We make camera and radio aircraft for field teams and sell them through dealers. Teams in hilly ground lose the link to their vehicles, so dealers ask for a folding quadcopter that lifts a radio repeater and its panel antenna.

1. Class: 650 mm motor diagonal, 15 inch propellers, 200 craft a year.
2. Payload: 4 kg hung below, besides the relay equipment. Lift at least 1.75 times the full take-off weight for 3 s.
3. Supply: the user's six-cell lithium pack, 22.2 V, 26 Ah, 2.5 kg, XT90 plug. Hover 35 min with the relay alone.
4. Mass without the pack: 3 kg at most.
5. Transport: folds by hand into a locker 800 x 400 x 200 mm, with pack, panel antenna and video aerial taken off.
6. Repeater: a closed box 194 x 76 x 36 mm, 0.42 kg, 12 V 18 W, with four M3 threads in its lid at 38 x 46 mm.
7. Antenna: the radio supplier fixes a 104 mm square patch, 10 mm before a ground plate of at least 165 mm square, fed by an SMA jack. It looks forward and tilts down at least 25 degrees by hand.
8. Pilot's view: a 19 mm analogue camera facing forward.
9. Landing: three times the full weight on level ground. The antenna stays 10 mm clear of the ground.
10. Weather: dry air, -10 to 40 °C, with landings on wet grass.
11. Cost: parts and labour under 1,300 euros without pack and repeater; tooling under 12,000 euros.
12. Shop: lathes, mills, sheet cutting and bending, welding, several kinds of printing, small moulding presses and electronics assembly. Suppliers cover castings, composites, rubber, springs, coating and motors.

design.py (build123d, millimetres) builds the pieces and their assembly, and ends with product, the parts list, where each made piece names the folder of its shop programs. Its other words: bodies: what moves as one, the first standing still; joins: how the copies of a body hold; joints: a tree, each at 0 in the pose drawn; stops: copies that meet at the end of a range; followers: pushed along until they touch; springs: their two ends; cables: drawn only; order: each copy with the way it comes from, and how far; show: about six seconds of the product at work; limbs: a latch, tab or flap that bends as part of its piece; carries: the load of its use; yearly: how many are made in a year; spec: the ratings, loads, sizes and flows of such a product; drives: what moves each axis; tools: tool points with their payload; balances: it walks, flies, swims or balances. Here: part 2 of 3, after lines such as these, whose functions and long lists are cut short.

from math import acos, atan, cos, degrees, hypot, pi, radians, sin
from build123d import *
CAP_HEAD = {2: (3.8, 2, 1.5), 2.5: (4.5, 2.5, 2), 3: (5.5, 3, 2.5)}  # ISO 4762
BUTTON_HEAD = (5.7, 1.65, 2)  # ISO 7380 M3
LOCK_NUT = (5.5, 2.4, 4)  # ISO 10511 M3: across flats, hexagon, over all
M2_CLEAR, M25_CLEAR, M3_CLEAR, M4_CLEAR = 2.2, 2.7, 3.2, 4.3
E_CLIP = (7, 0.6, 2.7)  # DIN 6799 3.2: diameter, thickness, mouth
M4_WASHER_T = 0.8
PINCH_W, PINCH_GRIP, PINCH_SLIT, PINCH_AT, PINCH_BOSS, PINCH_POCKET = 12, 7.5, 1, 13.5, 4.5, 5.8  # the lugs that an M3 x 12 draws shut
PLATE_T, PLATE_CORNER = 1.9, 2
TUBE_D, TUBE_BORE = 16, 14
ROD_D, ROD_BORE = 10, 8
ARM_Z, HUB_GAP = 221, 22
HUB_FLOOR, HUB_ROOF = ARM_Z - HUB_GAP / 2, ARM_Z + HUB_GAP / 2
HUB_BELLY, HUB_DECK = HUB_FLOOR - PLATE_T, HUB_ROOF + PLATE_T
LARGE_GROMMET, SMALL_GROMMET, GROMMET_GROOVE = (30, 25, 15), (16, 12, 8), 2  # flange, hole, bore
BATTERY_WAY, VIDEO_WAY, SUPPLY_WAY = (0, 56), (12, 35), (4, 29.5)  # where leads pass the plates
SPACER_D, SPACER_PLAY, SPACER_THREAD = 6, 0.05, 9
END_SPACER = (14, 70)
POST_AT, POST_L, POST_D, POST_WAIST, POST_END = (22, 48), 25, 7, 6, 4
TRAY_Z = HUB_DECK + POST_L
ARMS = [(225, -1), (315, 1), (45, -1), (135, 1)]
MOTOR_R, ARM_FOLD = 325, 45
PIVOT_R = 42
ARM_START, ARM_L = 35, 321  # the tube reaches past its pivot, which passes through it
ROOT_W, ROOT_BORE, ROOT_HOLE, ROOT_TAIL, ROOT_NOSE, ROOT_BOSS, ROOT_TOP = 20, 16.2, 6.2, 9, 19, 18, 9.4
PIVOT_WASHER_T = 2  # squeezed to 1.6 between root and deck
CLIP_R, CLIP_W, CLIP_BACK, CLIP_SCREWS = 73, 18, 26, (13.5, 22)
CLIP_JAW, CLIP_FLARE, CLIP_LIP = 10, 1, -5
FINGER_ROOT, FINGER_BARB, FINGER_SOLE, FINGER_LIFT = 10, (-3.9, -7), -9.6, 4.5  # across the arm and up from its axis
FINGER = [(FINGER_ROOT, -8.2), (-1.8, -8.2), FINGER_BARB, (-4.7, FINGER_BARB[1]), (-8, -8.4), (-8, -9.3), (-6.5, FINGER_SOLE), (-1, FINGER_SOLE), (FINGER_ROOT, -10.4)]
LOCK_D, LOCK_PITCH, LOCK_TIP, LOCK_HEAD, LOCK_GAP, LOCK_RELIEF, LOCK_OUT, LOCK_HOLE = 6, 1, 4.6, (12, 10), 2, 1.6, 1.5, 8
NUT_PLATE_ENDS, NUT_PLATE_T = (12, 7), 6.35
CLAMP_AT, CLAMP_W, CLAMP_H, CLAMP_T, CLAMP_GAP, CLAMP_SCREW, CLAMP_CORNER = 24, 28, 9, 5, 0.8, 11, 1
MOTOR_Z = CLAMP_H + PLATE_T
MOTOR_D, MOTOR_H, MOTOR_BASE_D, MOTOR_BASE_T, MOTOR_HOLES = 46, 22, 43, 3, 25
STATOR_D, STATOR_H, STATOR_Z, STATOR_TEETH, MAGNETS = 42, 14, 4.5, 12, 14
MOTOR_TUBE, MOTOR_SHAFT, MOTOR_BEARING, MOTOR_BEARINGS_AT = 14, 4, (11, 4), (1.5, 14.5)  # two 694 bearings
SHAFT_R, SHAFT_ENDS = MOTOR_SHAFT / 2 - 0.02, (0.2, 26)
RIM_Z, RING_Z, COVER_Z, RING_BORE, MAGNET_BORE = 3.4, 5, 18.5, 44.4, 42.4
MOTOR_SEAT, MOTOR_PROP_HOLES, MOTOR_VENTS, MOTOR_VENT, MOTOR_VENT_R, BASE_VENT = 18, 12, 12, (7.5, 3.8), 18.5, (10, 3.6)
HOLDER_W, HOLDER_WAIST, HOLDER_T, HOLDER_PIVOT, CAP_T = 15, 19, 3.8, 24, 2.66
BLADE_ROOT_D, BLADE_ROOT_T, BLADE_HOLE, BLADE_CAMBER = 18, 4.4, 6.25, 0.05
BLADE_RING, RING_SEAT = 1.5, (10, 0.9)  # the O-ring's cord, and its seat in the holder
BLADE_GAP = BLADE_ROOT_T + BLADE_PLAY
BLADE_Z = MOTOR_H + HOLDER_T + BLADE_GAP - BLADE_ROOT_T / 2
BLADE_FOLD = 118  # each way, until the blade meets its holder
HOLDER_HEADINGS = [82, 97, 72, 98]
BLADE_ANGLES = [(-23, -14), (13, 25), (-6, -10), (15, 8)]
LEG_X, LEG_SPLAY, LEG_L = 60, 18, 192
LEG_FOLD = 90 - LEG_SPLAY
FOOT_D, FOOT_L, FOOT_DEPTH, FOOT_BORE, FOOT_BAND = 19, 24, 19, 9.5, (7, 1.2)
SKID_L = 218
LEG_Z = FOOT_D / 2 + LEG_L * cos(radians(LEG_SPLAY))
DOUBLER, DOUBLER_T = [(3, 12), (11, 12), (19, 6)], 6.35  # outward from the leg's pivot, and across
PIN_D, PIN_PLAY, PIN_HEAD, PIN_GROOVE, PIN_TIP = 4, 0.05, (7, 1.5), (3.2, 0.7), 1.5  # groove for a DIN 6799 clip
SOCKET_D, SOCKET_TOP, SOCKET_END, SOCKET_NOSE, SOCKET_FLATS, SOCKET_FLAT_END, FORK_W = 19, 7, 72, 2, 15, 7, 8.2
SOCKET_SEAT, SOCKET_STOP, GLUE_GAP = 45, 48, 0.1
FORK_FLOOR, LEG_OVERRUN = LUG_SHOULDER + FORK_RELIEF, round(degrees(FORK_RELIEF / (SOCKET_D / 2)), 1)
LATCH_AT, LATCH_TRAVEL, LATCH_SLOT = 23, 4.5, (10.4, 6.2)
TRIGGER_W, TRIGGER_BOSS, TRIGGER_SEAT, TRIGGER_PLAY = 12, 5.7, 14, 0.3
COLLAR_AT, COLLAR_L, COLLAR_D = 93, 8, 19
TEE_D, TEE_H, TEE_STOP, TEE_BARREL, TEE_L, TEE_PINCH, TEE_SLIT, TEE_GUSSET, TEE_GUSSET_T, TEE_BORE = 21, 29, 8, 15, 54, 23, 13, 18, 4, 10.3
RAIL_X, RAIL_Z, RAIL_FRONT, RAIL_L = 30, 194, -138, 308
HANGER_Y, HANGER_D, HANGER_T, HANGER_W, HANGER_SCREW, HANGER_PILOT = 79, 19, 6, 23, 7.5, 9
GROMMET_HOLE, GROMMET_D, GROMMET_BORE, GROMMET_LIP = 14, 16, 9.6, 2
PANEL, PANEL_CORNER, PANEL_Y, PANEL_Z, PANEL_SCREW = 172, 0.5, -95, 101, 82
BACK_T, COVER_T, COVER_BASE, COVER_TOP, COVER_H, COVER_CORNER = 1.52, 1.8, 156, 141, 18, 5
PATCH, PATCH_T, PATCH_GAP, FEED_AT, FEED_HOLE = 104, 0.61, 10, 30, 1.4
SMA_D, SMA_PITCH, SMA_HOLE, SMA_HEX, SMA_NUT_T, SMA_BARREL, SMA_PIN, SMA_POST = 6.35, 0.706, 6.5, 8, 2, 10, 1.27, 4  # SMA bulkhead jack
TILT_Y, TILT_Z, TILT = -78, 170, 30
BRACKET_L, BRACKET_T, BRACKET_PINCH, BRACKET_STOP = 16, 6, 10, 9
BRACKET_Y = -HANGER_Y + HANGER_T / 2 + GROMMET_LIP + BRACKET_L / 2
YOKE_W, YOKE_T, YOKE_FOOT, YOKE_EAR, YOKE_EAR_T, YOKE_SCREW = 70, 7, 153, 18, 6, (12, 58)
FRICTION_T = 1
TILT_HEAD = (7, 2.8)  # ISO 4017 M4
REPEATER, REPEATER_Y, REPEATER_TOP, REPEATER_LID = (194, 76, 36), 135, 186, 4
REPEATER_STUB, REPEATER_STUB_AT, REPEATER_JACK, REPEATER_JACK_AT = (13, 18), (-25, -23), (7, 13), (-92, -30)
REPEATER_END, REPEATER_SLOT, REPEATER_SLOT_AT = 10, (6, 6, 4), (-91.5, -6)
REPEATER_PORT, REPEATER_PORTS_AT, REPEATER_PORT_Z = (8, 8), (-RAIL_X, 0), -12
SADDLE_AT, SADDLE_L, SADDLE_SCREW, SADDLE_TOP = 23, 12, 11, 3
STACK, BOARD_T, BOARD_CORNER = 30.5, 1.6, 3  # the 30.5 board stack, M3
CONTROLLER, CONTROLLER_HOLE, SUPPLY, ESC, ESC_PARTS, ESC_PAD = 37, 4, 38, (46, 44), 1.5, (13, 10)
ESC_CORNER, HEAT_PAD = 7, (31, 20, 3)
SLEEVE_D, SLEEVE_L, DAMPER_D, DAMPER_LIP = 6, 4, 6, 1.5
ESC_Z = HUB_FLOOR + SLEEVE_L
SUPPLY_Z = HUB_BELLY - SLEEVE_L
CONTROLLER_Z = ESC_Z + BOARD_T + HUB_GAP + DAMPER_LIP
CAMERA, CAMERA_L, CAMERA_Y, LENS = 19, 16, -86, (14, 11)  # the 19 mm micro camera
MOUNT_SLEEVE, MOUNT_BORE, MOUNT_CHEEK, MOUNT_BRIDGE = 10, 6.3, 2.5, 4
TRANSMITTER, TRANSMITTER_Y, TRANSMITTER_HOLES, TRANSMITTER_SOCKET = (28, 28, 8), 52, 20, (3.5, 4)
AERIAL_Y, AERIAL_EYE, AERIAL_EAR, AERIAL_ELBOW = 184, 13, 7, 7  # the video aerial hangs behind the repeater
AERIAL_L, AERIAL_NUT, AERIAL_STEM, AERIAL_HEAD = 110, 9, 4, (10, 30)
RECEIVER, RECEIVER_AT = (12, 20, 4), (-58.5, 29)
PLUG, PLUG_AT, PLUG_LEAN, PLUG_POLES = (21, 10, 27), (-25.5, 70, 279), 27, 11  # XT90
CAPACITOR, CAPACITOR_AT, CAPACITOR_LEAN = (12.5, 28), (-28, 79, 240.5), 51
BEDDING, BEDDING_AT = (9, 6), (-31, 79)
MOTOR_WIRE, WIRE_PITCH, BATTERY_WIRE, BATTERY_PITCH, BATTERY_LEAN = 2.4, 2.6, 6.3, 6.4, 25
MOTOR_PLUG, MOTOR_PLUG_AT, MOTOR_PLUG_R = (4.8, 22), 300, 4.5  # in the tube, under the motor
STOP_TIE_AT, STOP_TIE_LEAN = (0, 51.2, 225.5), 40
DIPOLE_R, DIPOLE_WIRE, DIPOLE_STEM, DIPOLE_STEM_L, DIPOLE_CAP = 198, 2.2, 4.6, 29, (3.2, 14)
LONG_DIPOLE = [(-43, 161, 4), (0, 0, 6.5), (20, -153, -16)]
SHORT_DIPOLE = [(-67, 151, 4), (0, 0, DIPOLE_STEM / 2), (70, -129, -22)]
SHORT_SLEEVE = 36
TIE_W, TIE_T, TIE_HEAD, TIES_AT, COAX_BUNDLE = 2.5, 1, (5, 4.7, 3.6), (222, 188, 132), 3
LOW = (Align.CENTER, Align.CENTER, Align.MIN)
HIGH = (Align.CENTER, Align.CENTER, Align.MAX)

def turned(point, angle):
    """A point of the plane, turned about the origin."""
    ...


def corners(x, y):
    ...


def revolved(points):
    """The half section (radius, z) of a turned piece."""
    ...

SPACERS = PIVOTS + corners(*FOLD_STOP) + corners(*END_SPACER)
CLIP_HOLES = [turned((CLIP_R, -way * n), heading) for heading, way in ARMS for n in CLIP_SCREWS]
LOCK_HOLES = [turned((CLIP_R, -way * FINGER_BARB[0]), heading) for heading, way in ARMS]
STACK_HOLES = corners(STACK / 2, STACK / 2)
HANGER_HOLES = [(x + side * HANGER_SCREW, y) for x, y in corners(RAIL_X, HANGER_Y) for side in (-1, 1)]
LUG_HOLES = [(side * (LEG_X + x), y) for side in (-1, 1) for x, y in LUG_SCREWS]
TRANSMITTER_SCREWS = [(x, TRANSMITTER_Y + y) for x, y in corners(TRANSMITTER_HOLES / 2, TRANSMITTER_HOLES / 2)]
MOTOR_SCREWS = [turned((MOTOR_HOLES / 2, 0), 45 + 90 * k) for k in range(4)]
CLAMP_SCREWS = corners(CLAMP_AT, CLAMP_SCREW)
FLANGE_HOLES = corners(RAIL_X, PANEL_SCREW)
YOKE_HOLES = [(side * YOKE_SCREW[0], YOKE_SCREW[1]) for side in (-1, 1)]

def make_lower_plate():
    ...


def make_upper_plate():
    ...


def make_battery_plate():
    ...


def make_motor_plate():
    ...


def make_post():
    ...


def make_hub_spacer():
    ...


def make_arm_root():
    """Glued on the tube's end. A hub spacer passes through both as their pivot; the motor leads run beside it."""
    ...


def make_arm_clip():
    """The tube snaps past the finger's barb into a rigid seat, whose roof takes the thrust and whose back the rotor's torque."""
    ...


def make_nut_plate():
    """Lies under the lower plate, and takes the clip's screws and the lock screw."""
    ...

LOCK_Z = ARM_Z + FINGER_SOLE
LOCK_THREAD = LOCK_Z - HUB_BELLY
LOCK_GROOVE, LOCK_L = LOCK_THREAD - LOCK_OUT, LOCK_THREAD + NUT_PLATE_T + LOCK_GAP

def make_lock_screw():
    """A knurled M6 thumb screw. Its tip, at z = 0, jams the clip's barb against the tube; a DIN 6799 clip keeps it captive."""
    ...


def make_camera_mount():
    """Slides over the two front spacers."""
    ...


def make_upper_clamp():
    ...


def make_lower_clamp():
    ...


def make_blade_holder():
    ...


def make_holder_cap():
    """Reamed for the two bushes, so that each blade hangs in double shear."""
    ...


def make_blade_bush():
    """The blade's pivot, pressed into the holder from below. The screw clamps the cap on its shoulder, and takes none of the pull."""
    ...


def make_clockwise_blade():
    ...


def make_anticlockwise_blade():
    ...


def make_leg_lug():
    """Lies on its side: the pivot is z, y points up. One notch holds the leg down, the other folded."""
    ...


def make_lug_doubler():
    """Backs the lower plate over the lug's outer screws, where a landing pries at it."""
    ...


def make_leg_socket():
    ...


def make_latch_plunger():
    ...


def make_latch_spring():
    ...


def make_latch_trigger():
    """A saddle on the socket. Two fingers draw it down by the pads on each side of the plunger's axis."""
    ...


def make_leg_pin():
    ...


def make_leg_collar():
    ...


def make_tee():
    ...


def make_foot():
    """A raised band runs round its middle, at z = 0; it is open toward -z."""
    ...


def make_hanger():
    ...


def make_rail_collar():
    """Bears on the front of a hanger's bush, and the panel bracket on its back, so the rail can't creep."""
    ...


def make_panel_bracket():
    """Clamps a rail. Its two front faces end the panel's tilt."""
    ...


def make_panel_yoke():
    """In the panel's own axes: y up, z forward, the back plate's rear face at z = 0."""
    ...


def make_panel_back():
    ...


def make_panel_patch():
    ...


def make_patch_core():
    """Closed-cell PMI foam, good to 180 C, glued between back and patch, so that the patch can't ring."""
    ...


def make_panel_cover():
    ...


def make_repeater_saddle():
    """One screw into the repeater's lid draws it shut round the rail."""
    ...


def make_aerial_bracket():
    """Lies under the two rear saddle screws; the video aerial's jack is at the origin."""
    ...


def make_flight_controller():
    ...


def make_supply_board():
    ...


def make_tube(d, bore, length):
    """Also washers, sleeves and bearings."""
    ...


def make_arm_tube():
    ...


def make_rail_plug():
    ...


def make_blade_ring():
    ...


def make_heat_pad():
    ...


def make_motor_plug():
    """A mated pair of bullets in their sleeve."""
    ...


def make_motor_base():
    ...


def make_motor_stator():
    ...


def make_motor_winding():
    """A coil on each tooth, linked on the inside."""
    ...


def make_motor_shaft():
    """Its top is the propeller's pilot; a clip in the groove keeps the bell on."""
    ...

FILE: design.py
def make_motor_bell():
    """The vented cover, pressed on the shaft; its hub rests on the upper bearing's inner ring."""
    r, seat = MOTOR_D / 2, MOTOR_SEAT / 2
    with BuildPart() as bell:
        revolve(revolved([(SHAFT_R, COVER_Z), (SHAFT_R + 1, COVER_Z), (SHAFT_R + 1, COVER_Z + 0.3), (seat, COVER_Z + 0.3), (seat + 1, COVER_Z + 1.1), (MAGNET_BORE / 2, COVER_Z + 1.1),
                          (MAGNET_BORE / 2, COVER_Z), (r, COVER_Z), (r, COVER_Z + 1.2), (r - 2.6, MOTOR_H - 1.6), (seat + 1, MOTOR_H - 0.6), (seat, MOTOR_H), (SHAFT_R, MOTOR_H)]), Axis.Z)
        with BuildSketch(Plane.XY.offset(COVER_Z)):
            with PolarLocations(MOTOR_VENT_R, MOTOR_VENTS, 180 / MOTOR_VENTS):
                SlotOverall(*MOTOR_VENT, rotation=90)
        extrude(amount=MOTOR_H, mode=Mode.SUBTRACT)
        with GridLocations(MOTOR_PROP_HOLES, 0, 2, 1):
            Hole(1.5)  # M3
    return bell.part


def make_motor_magnet_ring():
    with BuildPart() as ring:
        with BuildSketch(Plane.XY.offset(RING_Z)):
            Circle(MOTOR_D / 2)
            Circle(MAGNET_BORE / 2, mode=Mode.SUBTRACT)
            with PolarLocations(MAGNET_BORE / 2, MAGNETS):
                Rectangle(RING_BORE - MAGNET_BORE, 1.5, mode=Mode.SUBTRACT)
        extrude(amount=COVER_Z - RING_Z)
    return ring.part


def make_speed_controller():
    with BuildPart() as esc:
        with BuildSketch():
            RectangleRounded(*ESC, ESC_CORNER)
            with Locations((0, ESC[1] / 2)), GridLocations(ESC_PAD[0] + 1, 0, 2, 1):
                Rectangle(*ESC_PAD)  # minus pad on the left, plus pad on the right
        extrude(amount=BOARD_T)
        with Locations((0, 0, BOARD_T / 2)), GridLocations(20, 7, 2, 3):
            Box(11, 5.5, BOARD_T + 2 * ESC_PARTS)  # transistors
        with Locations((0, 4 - ESC[1] / 2, BOARD_T)):
            Box(11, 4, 3, align=LOW)  # signal socket
        with Locations(*STACK_HOLES):
            Hole(M3_CLEAR / 2)
    return esc.part


def make_camera():
    """Looks along -y; the side screws lie on x."""
    with BuildPart() as camera:
        Box(CAMERA, CAMERA_L, CAMERA)
        chamfer(camera.edges().filter_by(Axis.Y), 1.5)
        with Locations(Plane.XZ.offset(CAMERA_L / 2)):
            Cylinder(LENS[0] / 2 - 1, LENS[1], align=LOW)
        with Locations(Plane.XZ.offset(CAMERA_L / 2 + LENS[1])):
            Cylinder(LENS[0] / 2, LENS[1] / 2, align=HIGH)
            Cone(LENS[0] / 4, LENS[0] / 2 - 1, 1, align=HIGH, mode=Mode.SUBTRACT)
        with Locations(Plane.YZ.offset(CAMERA / 2), Plane.YZ.offset(-CAMERA / 2)):
            Cylinder(1, 9, mode=Mode.SUBTRACT)  # M2
    return camera.part


def make_transmitter():
    w, l, h = TRANSMITTER
    with BuildPart() as transmitter:
        Box(w, l, h, align=HIGH)
        fillet(transmitter.edges().filter_by(Axis.Z), PLATE_CORNER)
        with Locations((0, 0, -h)), GridLocations(4, 0, 4, 1):
            Box(2, l, 3, mode=Mode.SUBTRACT)  # fins
        with Locations(Plane.XZ.offset(-l / 2)), Locations((0, -h / 2)):
            Cylinder(TRANSMITTER_SOCKET[0] / 2, TRANSMITTER_SOCKET[1], align=HIGH)  # MMCX
        with GridLocations(TRANSMITTER_HOLES, TRANSMITTER_HOLES, 2, 2):
            Cylinder(1, 5, align=HIGH, mode=Mode.SUBTRACT)  # M2
    return transmitter.part


def make_aerial_jack():
    """An SMA bulkhead jack with an elbow; its hexagon seats on z = 0."""
    with BuildPart() as jack:
        with BuildSketch():
            RegularPolygon(SMA_HEX / 2, 6, major_radius=False)
        extrude(amount=SMA_NUT_T)
        Box(AERIAL_ELBOW, AERIAL_ELBOW, SMA_NUT_T + AERIAL_ELBOW, align=LOW)
        Cylinder(SMA_D / 2, SMA_BARREL, align=HIGH)
    return jack.part


def make_video_aerial():
    """Hangs from its SMA plug, at z = 0; the head at its lower end radiates."""
    with BuildPart() as aerial:
        with BuildSketch():
            RegularPolygon(SMA_HEX / 2, 6, major_radius=False)
        extrude(amount=-AERIAL_NUT)
        Cylinder(AERIAL_STEM / 2, AERIAL_L, align=HIGH)
        with Locations((0, 0, -AERIAL_L)):
            Cylinder(AERIAL_HEAD[0] / 2, AERIAL_HEAD[1], align=LOW)
        fillet(aerial.edges().group_by(Axis.Z)[0], PLATE_CORNER)
        Cylinder(SMA_D / 2, SMA_BARREL / 2, align=HIGH, mode=Mode.SUBTRACT)
    return aerial.part


def make_receiver():
    with BuildPart() as receiver:
        Box(*RECEIVER, align=LOW)
        fillet(receiver.edges().filter_by(Axis.Y), 1)
    return receiver.part


def make_repeater():
    """A closed unit; its lid is at z = 0."""
    w, l, h = REPEATER
    with BuildPart() as box:
        Box(w, l, h, align=HIGH)
        fillet(box.edges().filter_by(Axis.Z), 3)
        chamfer(box.edges().filter_by(Plane.XY), 0.8)
        with BuildSketch(Plane.XY.offset(-REPEATER_LID)):
            Rectangle(w + 1, l + 1)
            RectangleRounded(w - 1, l - 1, 2.5, mode=Mode.SUBTRACT)
        extrude(amount=-0.5, mode=Mode.SUBTRACT)  # the lid's seam
        with BuildSketch(Plane.YZ.offset(REPEATER_END - w / 2)):
            with Locations((0, -h / 2)):
                Rectangle(l + 1, h + 1)
                Rectangle(l - 2, h - 2, mode=Mode.SUBTRACT)
        extrude(amount=0.5, mode=Mode.SUBTRACT)  # the end cap's seam
        with Locations((REPEATER_SLOT_AT[0], -l / 2, REPEATER_SLOT_AT[1])):
            Box(REPEATER_SLOT[0], 2 * REPEATER_SLOT[2], REPEATER_SLOT[1], mode=Mode.SUBTRACT)  # service port
        with Locations(Plane.YZ.offset(-w / 2)), Locations(REPEATER_STUB_AT):
            Cylinder(REPEATER_STUB[0] / 2 - 1, REPEATER_STUB[1], align=HIGH)
            with Locations((0, 0, -REPEATER_STUB[1])):
                Cylinder(REPEATER_STUB[0] / 2, REPEATER_STUB[1] - 3, align=LOW)  # its cap
        with Locations((*REPEATER_JACK_AT, -h)):
            Cylinder(REPEATER_JACK[0] / 2, REPEATER_JACK[1], align=HIGH)
        with Locations(Plane.XZ.offset(l / 2)), Locations(*[(x, REPEATER_PORT_Z) for x in REPEATER_PORTS_AT]):
            Cylinder(REPEATER_PORT[0] / 2, REPEATER_PORT[1], align=LOW)  # antenna and supply sockets
        with Locations(*corners(RAIL_X - SADDLE_SCREW, SADDLE_AT)):
            Cylinder(1.5, 7, align=HIGH, mode=Mode.SUBTRACT)  # M3
    return box.part


def make_battery_plug():
    w, t, h = PLUG
    with BuildPart() as plug:
        with BuildSketch() as section:
            Rectangle(w, t)
            chamfer(section.vertices().group_by(Axis.X)[-1], t / 4)  # the key
        extrude(amount=h)
        with BuildSketch(Plane.XY.offset(h)):
            offset(section.sketch_local, -1)
        extrude(amount=-h / 2, mode=Mode.SUBTRACT)
        with GridLocations(PLUG_POLES, 0, 2, 1):
            Cylinder(2.25, h - 2, align=LOW)
        with Locations((0, 0, h / 4)), GridLocations(0, t, 1, 2):
            Box(w, 1, 1, mode=Mode.SUBTRACT)  # the sheath's seam
    return plug.part


def make_capacitor():
    with BuildPart() as capacitor:
        Cylinder(CAPACITOR[0] / 2, CAPACITOR[1], align=LOW)
        fillet(capacitor.edges().filter_by(GeomType.CIRCLE), 0.8)
    return capacitor.part


def make_capacitor_bedding():
    """A bead of resin on the deck, in which the capacitor's foot lies; it peels off for service."""
    with BuildPart() as bead:
        Cone(BEDDING[0] / 2, BEDDING[0] / 3, BEDDING[1], align=LOW)
        with Locations(Pos(Vector(CAPACITOR_AT) - Vector(*BEDDING_AT, HUB_DECK)) * Rot(0, -CAPACITOR_LEAN, 0)):
            Cylinder(CAPACITOR[0] / 2, CAPACITOR[1], align=LOW, mode=Mode.SUBTRACT)
    return bead.part


def dipole(points, stem_way, sleeve):
    """Two sleeved whips on a stem that lies along the top of the tube."""
    arc = Edge.make_three_point_arc(*points)
    cap, middle = DIPOLE_CAP[1] / arc.length, arc.param_at_point(points[1])
    stretches = [(0.01, 0.99, DIPOLE_WIRE), (0, cap, DIPOLE_CAP[0]), (1 - cap, 1, DIPOLE_CAP[0])]
    if sleeve:
        stretches.append((middle - sleeve / arc.length, middle + sleeve / arc.length, DIPOLE_STEM - 0.6))
    with BuildPart() as aerial:
        for start, end, d in stretches:
            path = arc.trim(start, end)
            with BuildSketch(Plane(path @ 0, z_dir=path % 0)):
                Circle(d / 2)
            sweep(path=path)
        with Locations(Plane.YZ.offset(stem_way * (DIPOLE_STEM_L / 2 + (0 if sleeve else DIPOLE_STEM)))), Locations((0, DIPOLE_STEM / 2)):
            Cylinder(DIPOLE_STEM / 2, DIPOLE_STEM_L)
        if not sleeve:  # a bridge lifts it over the other dipole
            with BuildSketch(Plane.XZ):
                Polygon((-2, 5), (4, 5), (6, 1), (12, 1), (12, 4), (5, 8), (-2, 8), align=None)
            extrude(amount=DIPOLE_CAP[0] / 2, both=True)
    return aerial.part


def make_long_dipole():
    return dipole(LONG_DIPOLE, 1, 0)


def make_short_dipole():
    return dipole(SHORT_DIPOLE, -1, SHORT_SLEEVE)


def make_cable_tie(bundle):
    """Drawn shut round the tube and a bundle that lies on top of it."""
    r, small = TUBE_D / 2, bundle / 2
    a = degrees(pi / 2 - atan((r - small) / (2 * (r * small) ** 0.5)))
    with BuildPart() as tie:
        with BuildSketch(Plane.YZ):
            for grow, mode in ((TIE_T, Mode.ADD), (0, Mode.SUBTRACT)):
                low, high = turned((0, r + grow), a), turned((0, small + grow), a)
                with BuildLine():
                    ThreePointArc(low, (0, -r - grow), (-low[0], low[1]))
                    Line((-low[0], low[1]), (-high[0], r + small + high[1]))
                    ThreePointArc((-high[0], r + small + high[1]), (0, r + bundle + grow), (high[0], r + small + high[1]))
                    Line((high[0], r + small + high[1]), low)
                make_face(mode=mode)
        extrude(amount=TIE_W / 2, both=True)
        with Locations((0, r + TIE_T / 2, 0)):
            Box(TIE_HEAD[1], TIE_HEAD[2], TIE_HEAD[0], align=(Align.CENTER, Align.MIN, Align.CENTER))
    return tie.part


def make_stop_tie():
    """Drawn shut round both battery leads, it can't pass their grommet."""
    with BuildPart() as tie:
        with BuildSketch():
            SlotCenterToCenter(BATTERY_PITCH, BATTERY_WIRE + 2 * TIE_T)
            SlotCenterToCenter(BATTERY_PITCH, BATTERY_WIRE, mode=Mode.SUBTRACT)
        extrude(amount=TIE_W / 2, both=True)
        with Locations(((BATTERY_PITCH + BATTERY_WIRE + TIE_T) / 2, 0, 0)):
            Box(TIE_HEAD[2], TIE_HEAD[0], TIE_HEAD[1], align=(Align.MIN, Align.CENTER, Align.CENTER))
    return tie.part


def make_grommet(d, groove, bore, width, lip):
    with BuildPart() as grommet:
        with Locations((0, 0, (width + lip) / 2), (0, 0, -(width + lip) / 2)):
            Cylinder(d / 2, lip)
        fillet(grommet.edges().filter_by(GeomType.CIRCLE), 0.3 * lip)
        Cylinder(groove / 2, width)
        Hole(bore / 2)
    return grommet.part


def make_sma_jack():
    with BuildPart() as jack:
        with BuildSketch():
            RegularPolygon(SMA_HEX / 2, 6, major_radius=False)
        extrude(amount=-SMA_NUT_T)
        with Locations((0, 0, -SMA_BARREL)):
            Cylinder(SMA_D / 2, SMA_BARREL + BACK_T + SMA_NUT_T + 1, align=LOW)
        Cylinder(SMA_PIN / 2, BACK_T + PATCH_GAP + PATCH_T + 1, align=LOW)
        with Locations((0, 0, BACK_T + PATCH_GAP)):
            Cylinder(SMA_POST / 2, PATCH_GAP / 2, align=HIGH)  # the patch is soldered on this post
    return jack.part


def make_nut(d, flats, hexagon, height):
    with BuildPart() as nut:
        with BuildSketch():
            RegularPolygon(flats / 2, 6, major_radius=False)
        extrude(amount=hexagon)
        Cone(flats / 2 - 0.05, flats * 0.4, height, align=LOW)
        Hole(d / 2)
    return nut.part


def make_cap_screw(d, length):
    head, height, key = CAP_HEAD[d]
    with BuildPart() as screw:
        Cylinder(head / 2, height, align=LOW)
        Cylinder(d / 2, length, align=HIGH)
        with BuildSketch(Plane.XY.offset(height)):
            RegularPolygon(key / 2, 6, major_radius=False)
        extrude(amount=-0.55 * height, mode=Mode.SUBTRACT)
    return screw.part


def make_button_screw(length):
    head, height, key = BUTTON_HEAD
    with BuildPart() as screw:
        revolve(revolved([(0, -length), (1.5, -length), (1.5, 0), (head / 2, 0), (head / 2, 0.25), (head / 2 - 0.6, 1.1), (key * 0.65, height), (0, height)]), Axis.Z)
        with BuildSketch(Plane.XY.offset(height)):
            RegularPolygon(key / 2, 6, major_radius=False)
        extrude(amount=-1, mode=Mode.SUBTRACT)
    return screw.part


def make_tapping_screw():
    with BuildPart() as screw:
        revolve(revolved([(0, -9.5), (0.3, -9.5), (1.45, -7.2), (1.45, 0), (2.75, 0), (2.75, 1.4), (1.8, 2.4), (0, 2.4)]), Axis.Z)
    return screw.part


def make_tilt_bolt():
    with BuildPart() as bolt:
        with BuildSketch():
            RegularPolygon(TILT_HEAD[0] / 2, 6, major_radius=False)
        extrude(amount=TILT_HEAD[1])
        Cylinder(2, 20, align=HIGH)
    return bolt.part


def make_tilt_knob():
    with BuildPart() as knob:
        revolve(revolved([(2, 0), (4, 0), (4, 5.2), (8, 5.2), (8, 9.2), (2, 9.2)]), Axis.Z)
    return knob.part


def make_e_clip():
    with BuildPart() as clip:
        with BuildSketch():
            Circle(E_CLIP[0] / 2)
            Circle(PIN_GROOVE[0] / 2, mode=Mode.SUBTRACT)
            Rectangle(E_CLIP[0], E_CLIP[2], align=(Align.MIN, Align.CENTER), mode=Mode.SUBTRACT)
        extrude(amount=E_CLIP[1])
    return clip.part


# Places
FLIP = Rot(180, 0, 0)
ARM = [Pos(0, 0, ARM_Z) * Rot(0, 0, heading) for heading, _ in ARMS]
CLIP = [arm * Pos(CLIP_R, 0, 0) * Rot(0, 0, 180 * (way > 0)) for arm, (_, way) in zip(ARM, ARMS)]  # the arm folds toward -y
LOCK = [Pos(x, y, LOCK_Z) for x, y in LOCK_HOLES]
MOUNT = [arm * Pos(MOTOR_R, 0, 0) for arm in ARM]
MOTOR = [mount * Pos(0, 0, MOTOR_Z) for mount in MOUNT]
ROTOR = [motor * Rot(0, 0, holder - heading) for motor, holder, (heading, _) in zip(MOTOR, HOLDER_HEADINGS, ARMS)]
BLADE = [[rotor * Rot(0, 0, end) * Pos(HOLDER_PIVOT, 0, BLADE_Z) * Rot(0, 0, angle) for end, angle in zip((0, 180), angles)] for rotor, angles in zip(ROTOR, BLADE_ANGLES)]
CLAMP = [[mount * Pos(side * CLAMP_AT, 0, 0) * Plane.YZ.location for side in (-1, 1)] for mount in MOUNT]
LUG = [Rot(0, 0, angle) * Pos(LEG_X, 0, LEG_Z) for angle in (180, 0)]
LEG = [lug * Rot(0, -LEG_SPLAY, 0) for lug in LUG]
SKID = [leg * Pos(0, 0, -LEG_L) for leg in LEG]
TEE = [skid * Rot(0, 0, angle) for skid, angle in zip(SKID, (180, 0))]  # both pinch screws lie to the rear
HANGER = [Pos(x, y, RAIL_Z) for x, y in corners(RAIL_X, HANGER_Y)]
BRACKET = [Pos(side * RAIL_X, BRACKET_Y, RAIL_Z) for side in (-1, 1)]
SADDLE = [Pos(x, REPEATER_Y + y, RAIL_Z) * Rot(0, 0, 180 * (x > 0)) for x, y in corners(RAIL_X, SADDLE_AT)]
PANEL_AT = Pos(0, PANEL_Y, PANEL_Z) * Rot(90, 0, 0)
TILT_AT = [Pos(side * RAIL_X, TILT_Y, TILT_Z) * Rot(0, side * 90, 0) for side in (-1, 1)]  # z points outward
PINCH = ([tee * Pos(0, PINCH_AT, TEE_PINCH) * Rot(0, side * 90, 0) for tee, side in zip(TEE, (-1, 1))]
         + [bracket * Pos(0, 0, -BRACKET_PINCH) * Rot(0, side * 90, 0) for bracket, side in zip(BRACKET, (-1, 1))])
PLUG_PLACE = Pos(*PLUG_AT) * Rot(0, -PLUG_LEAN, 0)
CAPACITOR_PLACE = Pos(*CAPACITOR_AT) * Rot(0, -CAPACITOR_LEAN, 0)
MOTOR_PLUGS = [[arm * Rot(75 * w, 0, 0) * Pos(0, 0, -MOTOR_PLUG_R) * Plane.YZ.offset(MOTOR_PLUG_AT).location for w in (-1, 0, 1)] for arm in ARM]
AERIAL = Pos(0, AERIAL_Y, RAIL_Z + SADDLE_TOP)
STOP_TIE = Pos(*STOP_TIE_AT) * Rot(-STOP_TIE_LEAN, 0, 0)
DIPOLE = ARM[3] * Pos(DIPOLE_R, 0, TUBE_D / 2)
CW, CCW = (0, 2), (1, 3)

if __name__ == "__main__":
    spacer, post, root, clip, motor_plate = make_hub_spacer(), make_post(), make_arm_root(), make_arm_clip(), make_motor_plate()
    upper_clamp, lower_clamp, holder, cap = make_upper_clamp(), make_lower_clamp(), make_blade_holder(), make_holder_cap()
    cw_blade, ccw_blade = make_clockwise_blade(), make_anticlockwise_blade()
    lug, socket, plunger, spring, trigger, pin = make_leg_lug(), make_leg_socket(), make_latch_plunger(), make_latch_spring(), make_latch_trigger(), make_leg_pin()
    collar, tee, foot, hanger, bracket, saddle = make_leg_collar(), make_tee(), make_foot(), make_hanger(), make_panel_bracket(), make_repeater_saddle()
    arm_tube, leg_tube = make_arm_tube(), make_tube(TUBE_D, TUBE_BORE, LEG_L - TEE_STOP - SOCKET_STOP)
    rail, skid_tube = make_tube(ROD_D, ROD_BORE, RAIL_L), make_tube(ROD_D, ROD_BORE, SKID_L)
    base, stator, winding, shaft, bell, magnet_ring = make_motor_base(), make_motor_stator(), make_motor_winding(), make_motor_shaft(), make_motor_bell(), make_motor_magnet_ring()
    rim, bearing = make_tube(MOTOR_D, MAGNET_BORE, RING_Z - RIM_Z), make_tube(MOTOR_BEARING[0], MOTOR_SHAFT, MOTOR_BEARING[1])
    grommet, damper = make_grommet(GROMMET_D, GROMMET_HOLE, GROMMET_BORE, HANGER_T, GROMMET_LIP), make_grommet(DAMPER_D, CONTROLLER_HOLE, 3, BOARD_T, DAMPER_LIP)
    sleeve, pivot_washer, tilt_washer = make_tube(SLEEVE_D, M3_CLEAR, SLEEVE_L), make_tube(ROOT_BOSS, SPACER_D, PIVOT_WASHER_T), make_tube(9, M4_CLEAR, M4_WASHER_T)
    m3 = {length: make_button_screw(length) for length in (5, 6, 8, 12, 14, 16, 18, 20, 30)}
    m2x6, pinch_screw, m25x16, tapping = make_cap_screw(2, 6), make_cap_screw(3, 12), make_cap_screw(2.5, 16), make_tapping_screw()
    m3_nut, nut_plate, lock_screw, bush, rail_collar = make_nut(3, *LOCK_NUT), make_nut_plate(), make_lock_screw(), make_blade_bush(), make_rail_collar()
    large_grommet, small_grommet = (make_grommet(*size, GROMMET_GROOVE, GROMMET_LIP) for size in (LARGE_GROMMET, SMALL_GROMMET))
    tilt_bolt, tilt_knob, e_clip, dipole_tie = make_tilt_bolt(), make_tilt_knob(), make_e_clip(), make_cable_tie(DIPOLE_STEM)
    friction_washer, jack_nut = make_tube(YOKE_EAR, M4_CLEAR, FRICTION_T), make_nut(SMA_D, SMA_HEX, SMA_NUT_T, SMA_NUT_T)
    blade_ring, motor_plug, rail_plug, doubler = make_blade_ring(), make_motor_plug(), make_rail_plug(), make_lug_doubler()
    cap_top, seat = MOTOR_H + HOLDER_T + BLADE_GAP + CAP_T, BLADE_ROOT_T / 2 - BLADE_GAP
    assembly = Compound(children=[
        Pos(0, 0, HUB_BELLY) * make_lower_plate(),  # Lower plate-1
        Pos(0, 0, HUB_ROOF) * make_upper_plate(),  # Upper plate-1
        Pos(0, 0, TRAY_Z) * make_battery_plate(),  # Battery plate-1
        *[Pos(x, y, HUB_FLOOR) * spacer for x, y in SPACERS],  # Hub spacer
        *[Pos(x, y, ESC_Z + BOARD_T) * spacer for x, y in STACK_HOLES],  # Hub spacer
        *[Pos(x, y, HUB_BELLY) * FLIP * m3[8] for x, y in SPACERS],  # Spacer screw
        *[Pos(x, y, HUB_DECK) * m3[8] for x, y in SPACERS],  # Spacer screw
        *[Pos(x, y, HUB_DECK) * post for x, y in corners(*POST_AT)],  # Post
        *[Pos(x, y, HUB_ROOF) * FLIP * m3[8] for x, y in corners(*POST_AT)],  # Post screw
        *[Pos(x, y, TRAY_Z + PLATE_T) * m3[8] for x, y in corners(*POST_AT)],  # Post screw
        *[place * clip for place in CLIP],  # Arm clip
        *[Pos(x, y, HUB_DECK) * m3[30] for x, y in CLIP_HOLES],  # Clip screw
        *[place * Pos(0, 0, HUB_BELLY - ARM_Z - NUT_PLATE_T) * nut_plate for place in CLIP],  # Nut plate
        *[place * lock_screw for place in LOCK],  # Lock screw
        *[place * Pos(0, 0, -LOCK_GROOVE) * e_clip for place in LOCK],  # Lock clip
        *[arm * Pos(PIVOT_R, 0, 0) * root for arm in ARM],  # Arm root
        *[arm * Pos(PIVOT_R, 0, ROOT_TOP) * pivot_washer for arm in ARM],  # Pivot washer
        *[arm * Plane.YZ.offset(ARM_START).location * arm_tube for arm in ARM],  # Arm tube
        *[place * motor_plug for three in MOTOR_PLUGS for place in three],  # Motor plug
        *[place * Pos(0, 0, PINCH_GRIP / 2) * pinch_screw for place in PINCH],  # Pinch screw
        *[place * FLIP * Pos(0, 0, PINCH_GRIP / 2) * m3_nut for place in PINCH],  # Pinch nut
        *[place * upper_clamp for k in CW for place in CLAMP[k]],  # Orange upper clamp
        *[place * FLIP * lower_clamp for k in CW for place in CLAMP[k]],  # Orange lower clamp
        *[place * upper_clamp for k in CCW for place in CLAMP[k]],  # Bright upper clamp
        *[place * FLIP * lower_clamp for k in CCW for place in CLAMP[k]],  # Bright lower clamp
        *[mount * Pos(0, 0, CLAMP_H) * motor_plate for mount in MOUNT],  # Motor plate
        *[motor * Pos(x, y, 0) * m25x16 for motor in MOTOR for x, y in CLAMP_SCREWS],  # Clamp screw
        *[mount * Pos(x, y, CLAMP_H) * FLIP * m3[5] for mount in MOUNT for x, y in MOTOR_SCREWS],  # Motor screw
        *[motor * base for motor in MOTOR],  # Motor base
        *[motor * stator for motor in MOTOR],  # Motor stator
        *[motor * winding for motor in MOTOR],  # Motor winding
        *[motor * Pos(0, 0, z) * bearing for motor in MOTOR for z in MOTOR_BEARINGS_AT],  # Motor bearing
        *[rotor * shaft for rotor in ROTOR],  # Motor shaft
        *[rotor * Pos(0, 0, MOTOR_BEARINGS_AT[0] - E_CLIP[1]) * e_clip for rotor in ROTOR],  # Motor retainer
        *[rotor * bell for rotor in ROTOR],  # Motor bell
        *[rotor * magnet_ring for rotor in ROTOR],  # Motor magnet ring
        *[rotor * Pos(0, 0, RIM_Z) * rim for rotor in ROTOR],  # Motor rim
        *[ROTOR[k] * Pos(0, 0, MOTOR_H) * holder for k in CW],  # Red blade holder
        *[ROTOR[k] * Pos(0, 0, MOTOR_H) * holder for k in CCW],  # Black blade holder

        *[ROTOR[k] * Pos(0, 0, cap_top - CAP_T) * cap for k in CW],  # Red holder cap
        *[ROTOR[k] * Pos(0, 0, cap_top - CAP_T) * cap for k in CCW],  # Black holder cap
        *[rotor * Pos(side * MOTOR_PROP_HOLES / 2, 0, cap_top) * m3[14] for rotor in ROTOR for side in (-1, 1)],  # Holder screw
        *[place * cw_blade for k in CW for place in BLADE[k]],  # Clockwise blade
        *[place * ccw_blade for k in CCW for place in BLADE[k]],  # Anticlockwise blade
        *[place * Pos(0, 0, (seat - RING_SEAT[1] - BLADE_ROOT_T / 2) / 2) * blade_ring for pair in BLADE for place in pair],  # Blade ring
        *[place * Pos(0, 0, seat) * bush for pair in BLADE for place in pair],  # Blade bush
        *[place * Pos(0, 0, cap_top - BLADE_Z) * m3[8] for pair in BLADE for place in pair],  # Blade screw
        *[place * Rot(90, 0, 0) * lug for place in LUG],  # Leg lug
        *[Pos(x, y, HUB_FLOOR) * m3[6] for x, y in LUG_HOLES if abs(x) < LEG_X],  # Lug screw
        *[place * Pos(0, 0, HUB_FLOOR - LEG_Z) * doubler for place in LUG],  # Lug doubler
        *[Pos(x, y, HUB_FLOOR + DOUBLER_T) * m3[12] for x, y in LUG_HOLES if abs(x) > LEG_X],  # Doubler screw
        *[leg * socket for leg in LEG],  # Leg socket
        *[leg * Plane.XZ.offset(-SOCKET_FLATS / 2).location * pin for leg in LEG],  # Leg pin
        *[leg * Plane.XZ.offset(SOCKET_FLATS / 2 + 0.25).location * e_clip for leg in LEG],  # Pin clip
        *[leg * plunger for leg in LEG],  # Latch plunger
        *[leg * Pos(0, 0, -SOCKET_SEAT) * spring for leg in LEG],  # Latch spring
        *[leg * trigger for leg in LEG],  # Latch trigger
        *[leg * Pos(-TRIGGER_SEAT, 0, -LATCH_AT) * Rot(0, -90, 0) * m3[16] for leg in LEG],  # Trigger screw
        *[skid * Pos(0, 0, TEE_STOP) * leg_tube for skid in SKID],  # Leg tube
        *[leg * Pos(0, 0, -COLLAR_AT) * collar for leg in LEG],  # Leg collar
        *[place * tee for place in TEE],  # Tee
        *[skid * Plane.XZ.offset(-SKID_L / 2).location * skid_tube for skid in SKID],  # Skid tube
        *[skid * Rot(angle, 0, 0) * Pos(0, 0, SKID_L / 2 - FOOT_DEPTH + FOOT_L / 2) * foot for skid in SKID for angle in (90, -90)],  # Foot
        *[place * hanger for place in HANGER],  # Hanger
        *[place * Rot(90, 0, 0) * grommet for place in HANGER],  # Rail grommet
        *[Pos(x, y, HUB_FLOOR) * tapping for x, y in HANGER_HOLES],  # Hanger screw
        *[Pos(side * RAIL_X, RAIL_FRONT, RAIL_Z) * Rot(-90, 0, 0) * rail for side in (-1, 1)],  # Rail
        *[Pos(side * RAIL_X, y, RAIL_Z) * Rot(angle, 0, 0) * rail_plug for y, angle in ((RAIL_FRONT, 90), (RAIL_FRONT + RAIL_L, -90)) for side in (-1, 1)],  # Rail plug
        *[place * Plane.XZ.offset(HANGER_T / 2 + GROMMET_LIP).location * rail_collar for place in HANGER[:2]],  # Rail collar
        *[place * bracket for place in BRACKET],  # Panel bracket
        PANEL_AT * make_panel_yoke(),  # Panel yoke-1
        PANEL_AT * make_panel_back(),  # Panel back-1
        PANEL_AT * Pos(0, 0, BACK_T) * make_panel_cover(),  # Panel cover-1
        PANEL_AT * Pos(0, 0, BACK_T + PATCH_GAP) * make_panel_patch(),  # Panel patch-1
        PANEL_AT * Pos(0, 0, BACK_T) * make_patch_core(),  # Patch core-1
        PANEL_AT * Pos(0, 0, BACK_T) * make_tube(SPACER_D, 3, PATCH_GAP),  # Patch spacer-1
        *[PANEL_AT * place * m3[5] for place in (FLIP, Pos(0, 0, BACK_T + PATCH_GAP + PATCH_T))],  # Patch screw
        PANEL_AT * Pos(0, FEED_AT, 0) * make_sma_jack(),  # Antenna jack-1
        *[place * jack_nut for place in (PANEL_AT * Pos(0, FEED_AT, BACK_T), AERIAL * FLIP)],  # Jack nut
        *[PANEL_AT * Pos(x, y, -YOKE_T * (y > 0)) * FLIP * m3[16] for x, y in FLANGE_HOLES],  # Flange screw
        *[PANEL_AT * Pos(x, y, -YOKE_T) * FLIP * m3[14] for x, y in YOKE_HOLES],  # Yoke screw
        *[PANEL_AT * Pos(x, y, BACK_T + COVER_T) * m3_nut for x, y in FLANGE_HOLES],  # Panel nut
        *[PANEL_AT * Pos(x, y, BACK_T) * m3_nut for x, y in YOKE_HOLES],  # Panel nut
        *[place * Pos(0, 0, TILT_HEAD[1] - BRACKET_T / 2 - FRICTION_T - YOKE_EAR_T) * FLIP * tilt_bolt for place in TILT_AT],  # Tilt bolt
        *[place * FLIP * Pos(0, 0, BRACKET_T / 2) * friction_washer for place in TILT_AT],  # Friction washer
        *[place * Pos(0, 0, BRACKET_T / 2) * tilt_washer for place in TILT_AT],  # Tilt washer
        *[place * Pos(0, 0, BRACKET_T / 2 + M4_WASHER_T) * tilt_knob for place in TILT_AT],  # Tilt knob
        Pos(0, REPEATER_Y, REPEATER_TOP) * make_repeater(),  # Repeater-1
        *[place * saddle for place in SADDLE],  # Repeater saddle
        *[place * Pos(SADDLE_SCREW, 0, SADDLE_TOP) * m3[16] for place in SADDLE[:2]],  # Saddle screw
        AERIAL * make_aerial_bracket(),  # Aerial bracket-1
        *[place * Pos(SADDLE_SCREW, 0, SADDLE_TOP + PLATE_T) * m3[18] for place in SADDLE[2:]],  # Bracket screw
        AERIAL * Pos(0, 0, PLATE_T) * make_aerial_jack(),  # Aerial jack-1
        AERIAL * Pos(0, 0, PLATE_T - SMA_BARREL / 2) * make_video_aerial(),  # Video aerial-1
        Pos(0, 0, SUPPLY_Z) * Rot(0, 180, 0) * make_supply_board(),  # Supply board-1
        Pos(0, 0, ESC_Z) * make_speed_controller(),  # Speed controller-1
        Pos(0, 0, HUB_FLOOR) * make_heat_pad(),  # Heat pad-1
        Pos(0, 0, CONTROLLER_Z) * make_flight_controller(),  # Flight controller-1
        *[Pos(x, y, z) * sleeve for z in (SUPPLY_Z, HUB_FLOOR) for x, y in STACK_HOLES],  # Stack sleeve
        *[Pos(x, y, SUPPLY_Z - BOARD_T) * FLIP * m3[20] for x, y in STACK_HOLES],  # Stack screw
        *[Pos(x, y, CONTROLLER_Z + BOARD_T / 2) * damper for x, y in STACK_HOLES],  # Damper
        *[Pos(x, y, CONTROLLER_Z + BOARD_T + DAMPER_LIP) * m3[12] for x, y in STACK_HOLES],  # Damper screw
        Pos(0, -END_SPACER[1], ARM_Z) * make_camera_mount(),  # Camera mount-1
        Pos(0, CAMERA_Y, ARM_Z) * make_camera(),  # Camera-1
        *[Pos(side * (CAMERA / 2 + MOUNT_CHEEK), CAMERA_Y, ARM_Z) * Rot(0, side * 90, 0) * m2x6 for side in (-1, 1)],  # Camera screw
        Pos(0, TRANSMITTER_Y, HUB_BELLY) * make_transmitter(),  # Video transmitter-1
        *[Pos(x, y, HUB_FLOOR) * m2x6 for x, y in TRANSMITTER_SCREWS],  # Transmitter screw
        Pos(*RECEIVER_AT, HUB_DECK) * make_receiver(),  # Receiver-1
        PLUG_PLACE * make_battery_plug(),  # Battery plug-1
        CAPACITOR_PLACE * make_capacitor(),  # Capacitor-1
        Pos(*BEDDING_AT, HUB_DECK) * make_capacitor_bedding(),  # Capacitor bedding-1
        Pos(*BATTERY_WAY, HUB_ROOF + PLATE_T / 2) * large_grommet,  # Battery grommet-1
        *[Pos(*way, z + PLATE_T / 2) * small_grommet for way, z in ((SUPPLY_WAY, HUB_BELLY), (VIDEO_WAY, HUB_ROOF))],  # Lead grommet
        STOP_TIE * make_stop_tie(),  # Stop tie-1
        DIPOLE * make_long_dipole(),  # Long dipole-1
        DIPOLE * make_short_dipole(),  # Short dipole-1
        *[ARM[3] * Pos(u, 0, 0) * dipole_tie for u in TIES_AT[:2]],  # Dipole tie
        ARM[3] * Pos(TIES_AT[2], 0, 0) * make_cable_tie(COAX_BUNDLE),  # Coax tie-1
    ])


def at(place, x=0, y=0, z=0):
    return [round(v, 2) for v in (place * Pos(x, y, z)).position]


def along(place, x=0, y=0, z=0):
    return [round(v, 4) for v in (place * Pos(x, y, z)).position - place.position]


def copies(piece, *numbers):
    return [f"{piece}-{n}" for n in numbers]


def some(piece, first, count):
    return copies(piece, *range(first, first + count))


def made(folder, material, finish, **more):
    return {"folder": folder, "material": material, "finish": finish, **more}


def unit(name, material, finish, grams, **more):
    return {"bought": name, "material": material, "finish": finish, "grams": grams, **more}


def tapped(d, pitch, spots, top, bottom):
    return [{"male": False, "d": d, "pitch": pitch, "from": [x, y, top], "to": [x, y, bottom]} for x, y in spots]


def standard(name, *pieces, **more):
    return {piece: {"bought": name, **more} for piece in pieces}


CARBON, PLATE, NYLON, ALU, ALLOY = "#26272b plastic", "#26272b anodised", "#1c1c1f plastic", "aluminium 6061-T6", "aluminium 7075-T6"
ORANGE, RED, BLACK, BRIGHT = "#e0581c anodised", "#a81c3c anodised", "black anodised", "#c4cfe0 anodised"
MOTOR_NAME = "brushless outrunner motor 4214, 660 KV, 6S, 60 A, shaft 4"
UP, DOWN = [0, 0, 1], [0, 0, -1]

pieces = {
    "Lower plate": made("lower_plate", ALLOY, PLATE),
    "Upper plate": made("upper_plate", ALLOY, PLATE),
    "Battery plate": made("battery_plate", ALLOY, PLATE),
    "Motor plate": made("motor_plate", ALLOY, PLATE),
    "Hub spacer": made("hub_spacer", ALU, "aluminium"),
    "Post": made("post", ALU, ORANGE),
    "Arm clip": made("arm_clip", "PA12", NYLON),
    "Nut plate": made("nut_plate", ALLOY, BLACK, threads=tapped(LOCK_D, LOCK_PITCH, [(0, FINGER_BARB[0])], NUT_PLATE_T, 0) + tapped(3, 0.5, [(0, y) for y in CLIP_SCREWS], NUT_PLATE_T, 0)),
    "Lock screw": made("lock_screw", "alloy steel 42CrMo4", "blackened steel",  # black zinc flake
                       threads=[{"male": True, "d": LOCK_D, "pitch": LOCK_PITCH, "from": [0, 0, -LOCK_THREAD], "to": [0, 0, LOCK_RELIEF - LOCK_L]}]),
    "Arm root": made("arm_root", "PA12", NYLON),
    "Orange upper clamp": made("upper_clamp", ALU, ORANGE),
    "Bright upper clamp": made("upper_clamp", ALU, BRIGHT),
    "Orange lower clamp": made("lower_clamp", ALU, ORANGE),
    "Bright lower clamp": made("lower_clamp", ALU, BRIGHT),
    "Red blade holder": made("blade_holder", ALLOY, RED),
    "Black blade holder": made("blade_holder", ALLOY, BLACK),
    "Red holder cap": made("holder_cap", ALLOY, RED),
    "Black holder cap": made("holder_cap", ALLOY, BLACK),
    "Clockwise blade": made("clockwise_blade", "PA6-GF30", "#34363c plastic"),  # blades are paired to 0.02 g, and each propeller is balanced and spun to 11,000 rpm
    "Anticlockwise blade": made("anticlockwise_blade", "PA6-GF30", "#34363c plastic"),
    "Blade bush": made("blade_bush", "stainless steel 303", "stainless steel"),
    "Leg lug": made("leg_lug", ALLOY, BLACK),
    "Lug doubler": made("lug_doubler", ALLOY, BRIGHT),
    "Leg socket": made("leg_socket", ALU, BLACK),
    "Leg pin": made("leg_pin", "stainless steel 303", "stainless steel"),
    "Latch plunger": made("latch_plunger", "stainless steel 303", "stainless steel"),
    "Latch spring": made("latch_spring", "stainless spring steel 301", "stainless steel"),
    "Latch trigger": made("latch_trigger", "PA12", NYLON),
    "Leg collar": made("leg_collar", ALU, ORANGE),
    "Tee": made("tee", "PA12", NYLON),
    "Foot": made("foot", "rubber EPDM", "black rubber"),
    "Hanger": made("hanger", "PA12", NYLON),
    "Rail collar": made("rail_collar", ALU, BLACK),
    "Panel bracket": made("panel_bracket", "PA12", NYLON),
    "Panel yoke": made("panel_yoke", "PA12", NYLON),
    "Panel back": made("panel_back", "aluminium 5052-H32", BLACK),
    "Panel cover": made("panel_cover", "ASA", "#2a2c34 plastic"),
    "Panel patch": made("panel_patch", "brass C260", "brass"),
    "Patch core": made("patch_core", "foam", "white foam"),
    "Aerial bracket": made("aerial_bracket", ALLOY, PLATE),
    "Repeater saddle": made("repeater_saddle", "PA12", NYLON),
    "Camera mount": made("camera_mount", "PA12", NYLON),
    "Flight controller": made("flight_controller", "FR4", "#16181c plastic"),
    "Supply board": made("supply_board", "FR4", "#16181c plastic"),
    "Arm tube": unit(f"roll-wrapped carbon fibre tube 16 x 14 x {ARM_L}, cut, cross-drilled and reamed by its supplier", "carbon fibre", CARBON, 24),
    "Leg tube": unit(f"roll-wrapped carbon fibre tube 16 x 14 x {LEG_L - TEE_STOP - SOCKET_STOP}", "carbon fibre", CARBON, 10),
    "Rail": unit(f"roll-wrapped carbon fibre tube 10 x 8 x {RAIL_L}", "carbon fibre", CARBON, 14),
    "Skid tube": unit(f"roll-wrapped carbon fibre tube 10 x 8 x {SKID_L}", "carbon fibre", CARBON, 10),
    "Motor base": unit(MOTOR_NAME, "aluminium 7075", BLACK, 14, threads=tapped(3, 0.5, MOTOR_SCREWS, 0, MOTOR_BASE_T)),
    "Motor stator": unit(MOTOR_NAME, "silicon steel laminations", "steel", 68),
    "Motor winding": unit(MOTOR_NAME, "enamelled copper", "copper", 42),
    "Motor shaft": unit(MOTOR_NAME, "hardened steel", "steel", 2.5),
    "Motor retainer": unit(MOTOR_NAME, "spring steel", "blackened steel", 0.1),
    "Motor bearing": unit(MOTOR_NAME, "bearing steel", "steel", 2),
    "Motor bell": unit(MOTOR_NAME, "aluminium 7075", "aluminium", 8, threads=tapped(3, 0.5, [(-MOTOR_PROP_HOLES / 2, 0), (MOTOR_PROP_HOLES / 2, 0)], MOTOR_H, COVER_Z + 0.3)),
    "Motor magnet ring": unit(MOTOR_NAME, "steel and neodymium", "blackened steel", 24),
    "Motor rim": unit(MOTOR_NAME, "aluminium", "aluminium", 1),
    "Motor plug": unit("3.5 mm bullet connector pair, gold plated, 80 A, sleeved", "brass", NYLON, 1.3),
    "Speed controller": unit("4-in-1 brushless speed controller, 6S 25.2 V, 4 x 60 A, speed and current telemetry, 30.5 stack", "FR4", "#1b1d22 plastic", 24),
    "Heat pad": unit("thermal gap pad 31 x 20 x 3, 6 W/mK, insulating, self-adhesive", "silicone", "grey rubber", 5),
    "Camera": unit("analogue FPV micro camera 19 x 19, 1500 TVL, 5 V 1 W", "plastic", NYLON, 9,
                   threads=[{"male": False, "d": 2, "pitch": 0.4, "from": [side * CAMERA / 2, 0, 0], "to": [side * (CAMERA / 2 - 4.5), 0, 0]} for side in (-1, 1)]),
    "Video transmitter": unit("video transmitter with heat sink, MMCX socket, 12 V 5 W", "aluminium", BLACK, 16, threads=tapped(2, 0.4, corners(TRANSMITTER_HOLES / 2, TRANSMITTER_HOLES / 2), 0, -5)),
    "Aerial jack": unit("MMCX pigtail with right-angle SMA bulkhead jack, 50 ohm", "brass", "gold", 5,
                        threads=[{"male": True, "d": SMA_D, "pitch": SMA_PITCH, "from": [0, 0, -SMA_BARREL], "to": [0, 0, 0]}]),
    "Video aerial": unit(f"5.8 GHz sleeve dipole on a stem, {AERIAL_L} long, SMA plug", "plastic", NYLON, 8, threads=tapped(SMA_D, SMA_PITCH, [(0, 0)], 0, -SMA_BARREL / 2)),
    "Receiver": unit("radio control receiver, two aerials, 5 V 0.5 W, sleeved", "plastic", "#7d8288 plastic", 3),
    "Repeater": unit("radio repeater module in aluminium case, 12 V 18 W", "aluminium", "#2c2e33 paint", 420, threads=tapped(3, 0.5, corners(RAIL_X - SADDLE_SCREW, SADDLE_AT), 0, -7)),
    "Battery plug": unit("XT90 battery plug with sheath, 90 A", "nylon", "#f2d23c plastic", 15),
    "Capacitor": unit("electrolytic capacitor 1000 uF 50 V, low ESR, sleeved leads", "aluminium", "#20303c plastic", 6),
    "Long dipole": unit("T dipole aerial, 325 long, with coaxial lead", "sleeved wire", NYLON, 7, flexible=True),
    "Short dipole": unit("T dipole aerial, 315 long, with coaxial lead", "sleeved wire", NYLON, 7, flexible=True),
    "Dipole tie": unit("cable tie 2.5 x 100, nylon, 80 N", "pa66", NYLON, 0.3, flexible=True),
    "Coax tie": unit("cable tie 2.5 x 100, nylon, 80 N, black", "pa66", NYLON, 0.3, flexible=True),
    "Stop tie": unit("cable tie 2.5 x 100, nylon, 80 N, round the battery leads", "pa66", NYLON, 0.3, flexible=True),
    "Rail grommet": unit("rubber mounting bush for 10 mm rails, groove 14 x 6, flanges 16", "rubber", "black rubber", 1.4, flexible=True),
    "Battery grommet": unit("slit rubber grommet for a 25 mm hole, 25 x 15, 2 mm panel", "rubber", "black rubber", 3.2, flexible=True),
    "Lead grommet": unit("rubber grommet for a 12 mm hole, 12 x 8, 2 mm panel", "rubber", "black rubber", 0.95, flexible=True),
    "Capacitor bedding": unit("polyamide hot-melt resin, black", "resin", NYLON, 0.2),
    "Damper": unit("silicone damper grommet M3 for a 4 mm hole", "silicone", "black rubber", 0.1),
    "Friction washer": unit("self-adhesive rubber washer 4.3 x 18 x 1, EPDM", "rubber", "black rubber", 0.3),
    "Pivot washer": unit("rubber washer 6 x 18 x 2, EPDM 50 Shore A", "rubber", "black rubber", 0.5),
    "Rail plug": unit("ribbed plug for a round tube 10 x 1, polyethylene", "plastic", NYLON, 0.5),
    "Stack sleeve": unit("round spacer M3 x 4, bore 3.2, outside 6, nylon", "nylon", NYLON, 0.1),
    "Patch spacer": unit("aluminium round spacer M3 x 10, threaded, outside 6", "aluminium", "aluminium", 0.6, threads=tapped(3, 0.5, [(0, 0)], 0, PATCH_GAP)),
    "Antenna jack": unit("SMA bulkhead jack, 50 ohm, with feed post", "brass", "gold", 4,
                         threads=[{"male": True, "d": SMA_D, "pitch": SMA_PITCH, "from": [0, 0, BACK_T + SMA_NUT_T + 1], "to": [0, 0, 0]}]),
    "Jack nut": unit("SMA panel nut 1/4-36", "brass", "gold", 0.4, threads=tapped(SMA_D, SMA_PITCH, [(0, 0)], 0, SMA_NUT_T)),
    # screws in metal threads go in with threadlocker
    **standard("ISO7380 M3x5", "Motor screw", "Patch screw"),
    **standard("ISO7380 M3x6", "Lug screw"),
    **standard("ISO7380 M3x8", "Spacer screw", "Post screw", "Blade screw", finish="blackened steel"),
    **standard("ISO7380 M3x12", "Doubler screw", "Damper screw", finish="blackened steel"),
    **standard("ISO7380 M3x14", "Yoke screw", "Holder screw", finish="blackened steel"),
    **standard("ISO7380 M3x16", "Trigger screw", "Flange screw", "Saddle screw"),
    **standard("ISO7380 M3x18", "Bracket screw"),
    **standard("ISO7380 M3x20", "Stack screw"),
    **standard("ISO7380 M3x30", "Clip screw", finish="blackened steel"),
    **standard("ISO4762 M2x6", "Camera screw", "Transmitter screw"),
    **standard("ISO4762 M3x12", "Pinch screw", finish="blackened steel"),
    **standard("ISO4762 M2.5x16", "Clamp screw"),
    **standard("ISO10511 M3", "Pinch nut", "Panel nut", finish="blackened steel"),
    **standard("TAPPING 2.9x9.5", "Hanger screw"),
    **standard("ORING 6x1.5", "Blade ring"),  # squeezed 20 %, it keeps a folded blade in place
    **standard("ISO4017 M4x20", "Tilt bolt"),
    **standard("ISO7089 M4", "Tilt washer"),
    **standard("DIN466 M4", "Tilt knob", finish="blackened steel"),
    **standard("DIN6799 3.2", "Pin clip", "Lock clip"),
}

bodies, joints, joins, stops, limbs, followers, drives, springs, cables = {"frame": ["Lower plate-1"]}, [], [], [], [], [], [], [], []
arm_groups, lock_steps, propeller_steps, leg_steps = [], [], [], []
UNSCREWED = 360 * LOCK_OUT / LOCK_PITCH
LEG_ENDS = [-LEG_OVERRUN, LEG_FOLD + LEG_OVERRUN]
IN_LINE = {f"rotor {k + 1}": way * (heading - HOLDER_HEADINGS[k]) % 180 for k, (heading, way) in enumerate(ARMS)}  # the blades lie along their arms


def put(names, way, travel, **more):
    return {"put": names, "from": way, "travel": travel, **more}


def cable(d, finish, *points):
    """Each point: body, place, direction."""
    cables.append({"d": d, "finish": finish, "through": [list(point) for point in points]})


for k, (heading, way) in enumerate(ARMS):
    n, pair = k + 1, k // 2 + 1
    arm, rotor, tube = f"arm {n}", f"rotor {n}", f"Arm tube-{n}"
    colour, tone, hand = ("Orange", "Red", "Clockwise") if way < 0 else ("Bright", "Black", "Anticlockwise")
    uppers, lowers = some(f"{colour} upper clamp", 2 * pair - 1, 2), some(f"{colour} lower clamp", 2 * pair - 1, 2)
    fixed = [f"Motor base-{n}", f"Motor stator-{n}", f"Motor winding-{n}", *some("Motor bearing", 2 * k + 1, 2)]
    turning = [f"Motor bell-{n}", f"Motor shaft-{n}", f"Motor retainer-{n}", f"Motor magnet ring-{n}", f"Motor rim-{n}"]
    holder, cap, blades = f"{tone} blade holder-{pair}", f"{tone} holder cap-{pair}", some(f"{hand} blade", 2 * pair - 1, 2)
    rings, bushes, plugs = some("Blade ring", 2 * k + 1, 2), some("Blade bush", 2 * k + 1, 2), some("Motor plug", 3 * k + 1, 3)
    lock, root, clip = f"lock {n}", f"Arm root-{n}", f"Arm clip-{n}"
    bodies[lock] = [f"Lock screw-{n}", f"Lock clip-{n}"]
    bodies[arm] = [tube, root, *plugs, *uppers, *lowers, f"Motor plate-{n}", *some("Clamp screw", 4 * k + 1, 4), *some("Motor screw", 4 * k + 1, 4), *fixed]
    bodies[rotor] = [*turning, holder, cap, *rings, *bushes, *some("Holder screw", 2 * k + 1, 2), *some("Blade screw", 2 * k + 1, 2)]
    joins += [[root, tube, "glue"], *[[half, tube, "clamp"] for half in uppers + lowers], *[[bush, holder, "press"] for bush in bushes], [f"Lock clip-{n}", f"Lock screw-{n}", "snap"]]
    limbs.append({"name": f"clip {n}", "of": clip, "range": [0, FINGER_LIFT], "at": at(CLIP[k], 0, FINGER_ROOT, (FINGER[0][1] + FINGER[-1][1]) / 2), "axis": along(CLIP[k], 1),
                  "box": [[-CLIP_W, -CLIP_JAW, -HUB_GAP / 2], [CLIP_W, FINGER_ROOT - 0.1, CLIP_LIP - 1]]})
    followers.append({"joint": f"clip {n}", "between": [f"clip {n}", tube], "toward": -1})
    joints += [{"name": f"fold {n}", "type": "hinge", "on": "frame", "moves": arm, "at": at(ARM[k], PIVOT_R), "axis": [0, 0, way], "range": [0, ARM_FOLD],
                "after": {rotor: IN_LINE[rotor], lock: UNSCREWED}, "holds_by": [f"Pivot washer-{n}", root]},
               {"name": lock, "type": "screw", "on": "frame", "moves": lock, "at": at(LOCK[k]), "axis": DOWN, "pitch": LOCK_PITCH, "range": [0, UNSCREWED]},
               {"name": rotor, "type": "hinge", "on": arm, "moves": rotor, "at": at(MOTOR[k]), "axis": [0, 0, way]}]
    stops += [{"joint": f"fold {n}", "at": 0, "between": [tube, clip]}, {"joint": f"fold {n}", "at": ARM_FOLD, "between": [tube, f"Hub spacer-{4 + n}"]},
              {"joint": lock, "at": 0, "between": [f"Lock screw-{n}", f"clip {n}"]}, {"joint": lock, "at": UNSCREWED, "between": [f"Lock clip-{n}", f"Nut plate-{n}"]}]
    drives.append({"joint": rotor, "by": [f"Motor stator-{n}", f"Motor magnet ring-{n}"], "rated": 0.5, "peak": 0.8, "speed": 55800})  # 36 A and 57 A; 9,300 rpm
    for b, name in enumerate("ab"):
        bodies[f"blade {n}{name}"] = [blades[b]]
        joints.append({"name": f"blade {n}{name}", "type": "hinge", "on": rotor, "moves": f"blade {n}{name}", "at": at(BLADE[k][b]), "axis": [0, 0, way],
                       "range": [end - way * BLADE_ANGLES[k][b] for end in (-BLADE_FOLD, BLADE_FOLD)], "holds_by": [rings[b], blades[b]]})
    arm_groups += [
        {"group": f"mount {n}", "steps": [{"put": [f"Motor plate-{n}"]}, put(fixed + turning, UP, 30), put(some("Motor screw", 4 * k + 1, 4), DOWN, 10)]},
        {"group": arm, "steps": [{"put": [tube]}, put(lowers, DOWN, 20), put(uppers, UP, 20), put([f"@mount {n}"], UP, 20), put(some("Clamp screw", 4 * k + 1, 4), UP, 45),
                                 put(plugs, along(ARM[k], 1), 65), put([clip], along(ARM[k], -1), 55), put([root], along(ARM[k], -1), 35)]},
        put([f"@{arm}"], UP, 40)]
    lock_steps += [{"group": lock, "steps": [{"put": [f"Nut plate-{n}"]}, put([f"Lock screw-{n}"], DOWN, 15), put([f"Lock clip-{n}"], [-1, 0, 0], 10)]}, put([f"@{lock}"], DOWN, 15)]
    propeller_steps += [
        {"group": f"propeller {n}", "steps": [{"put": [holder]}, put(bushes, DOWN, 15), put(rings, UP, 10), put(blades, UP, 15), put([cap], UP, 10), put(some("Blade screw", 2 * k + 1, 2), UP, 15)]},
        put([f"@propeller {n}"], UP, 15), put(some("Holder screw", 2 * k + 1, 2), UP, 20)]
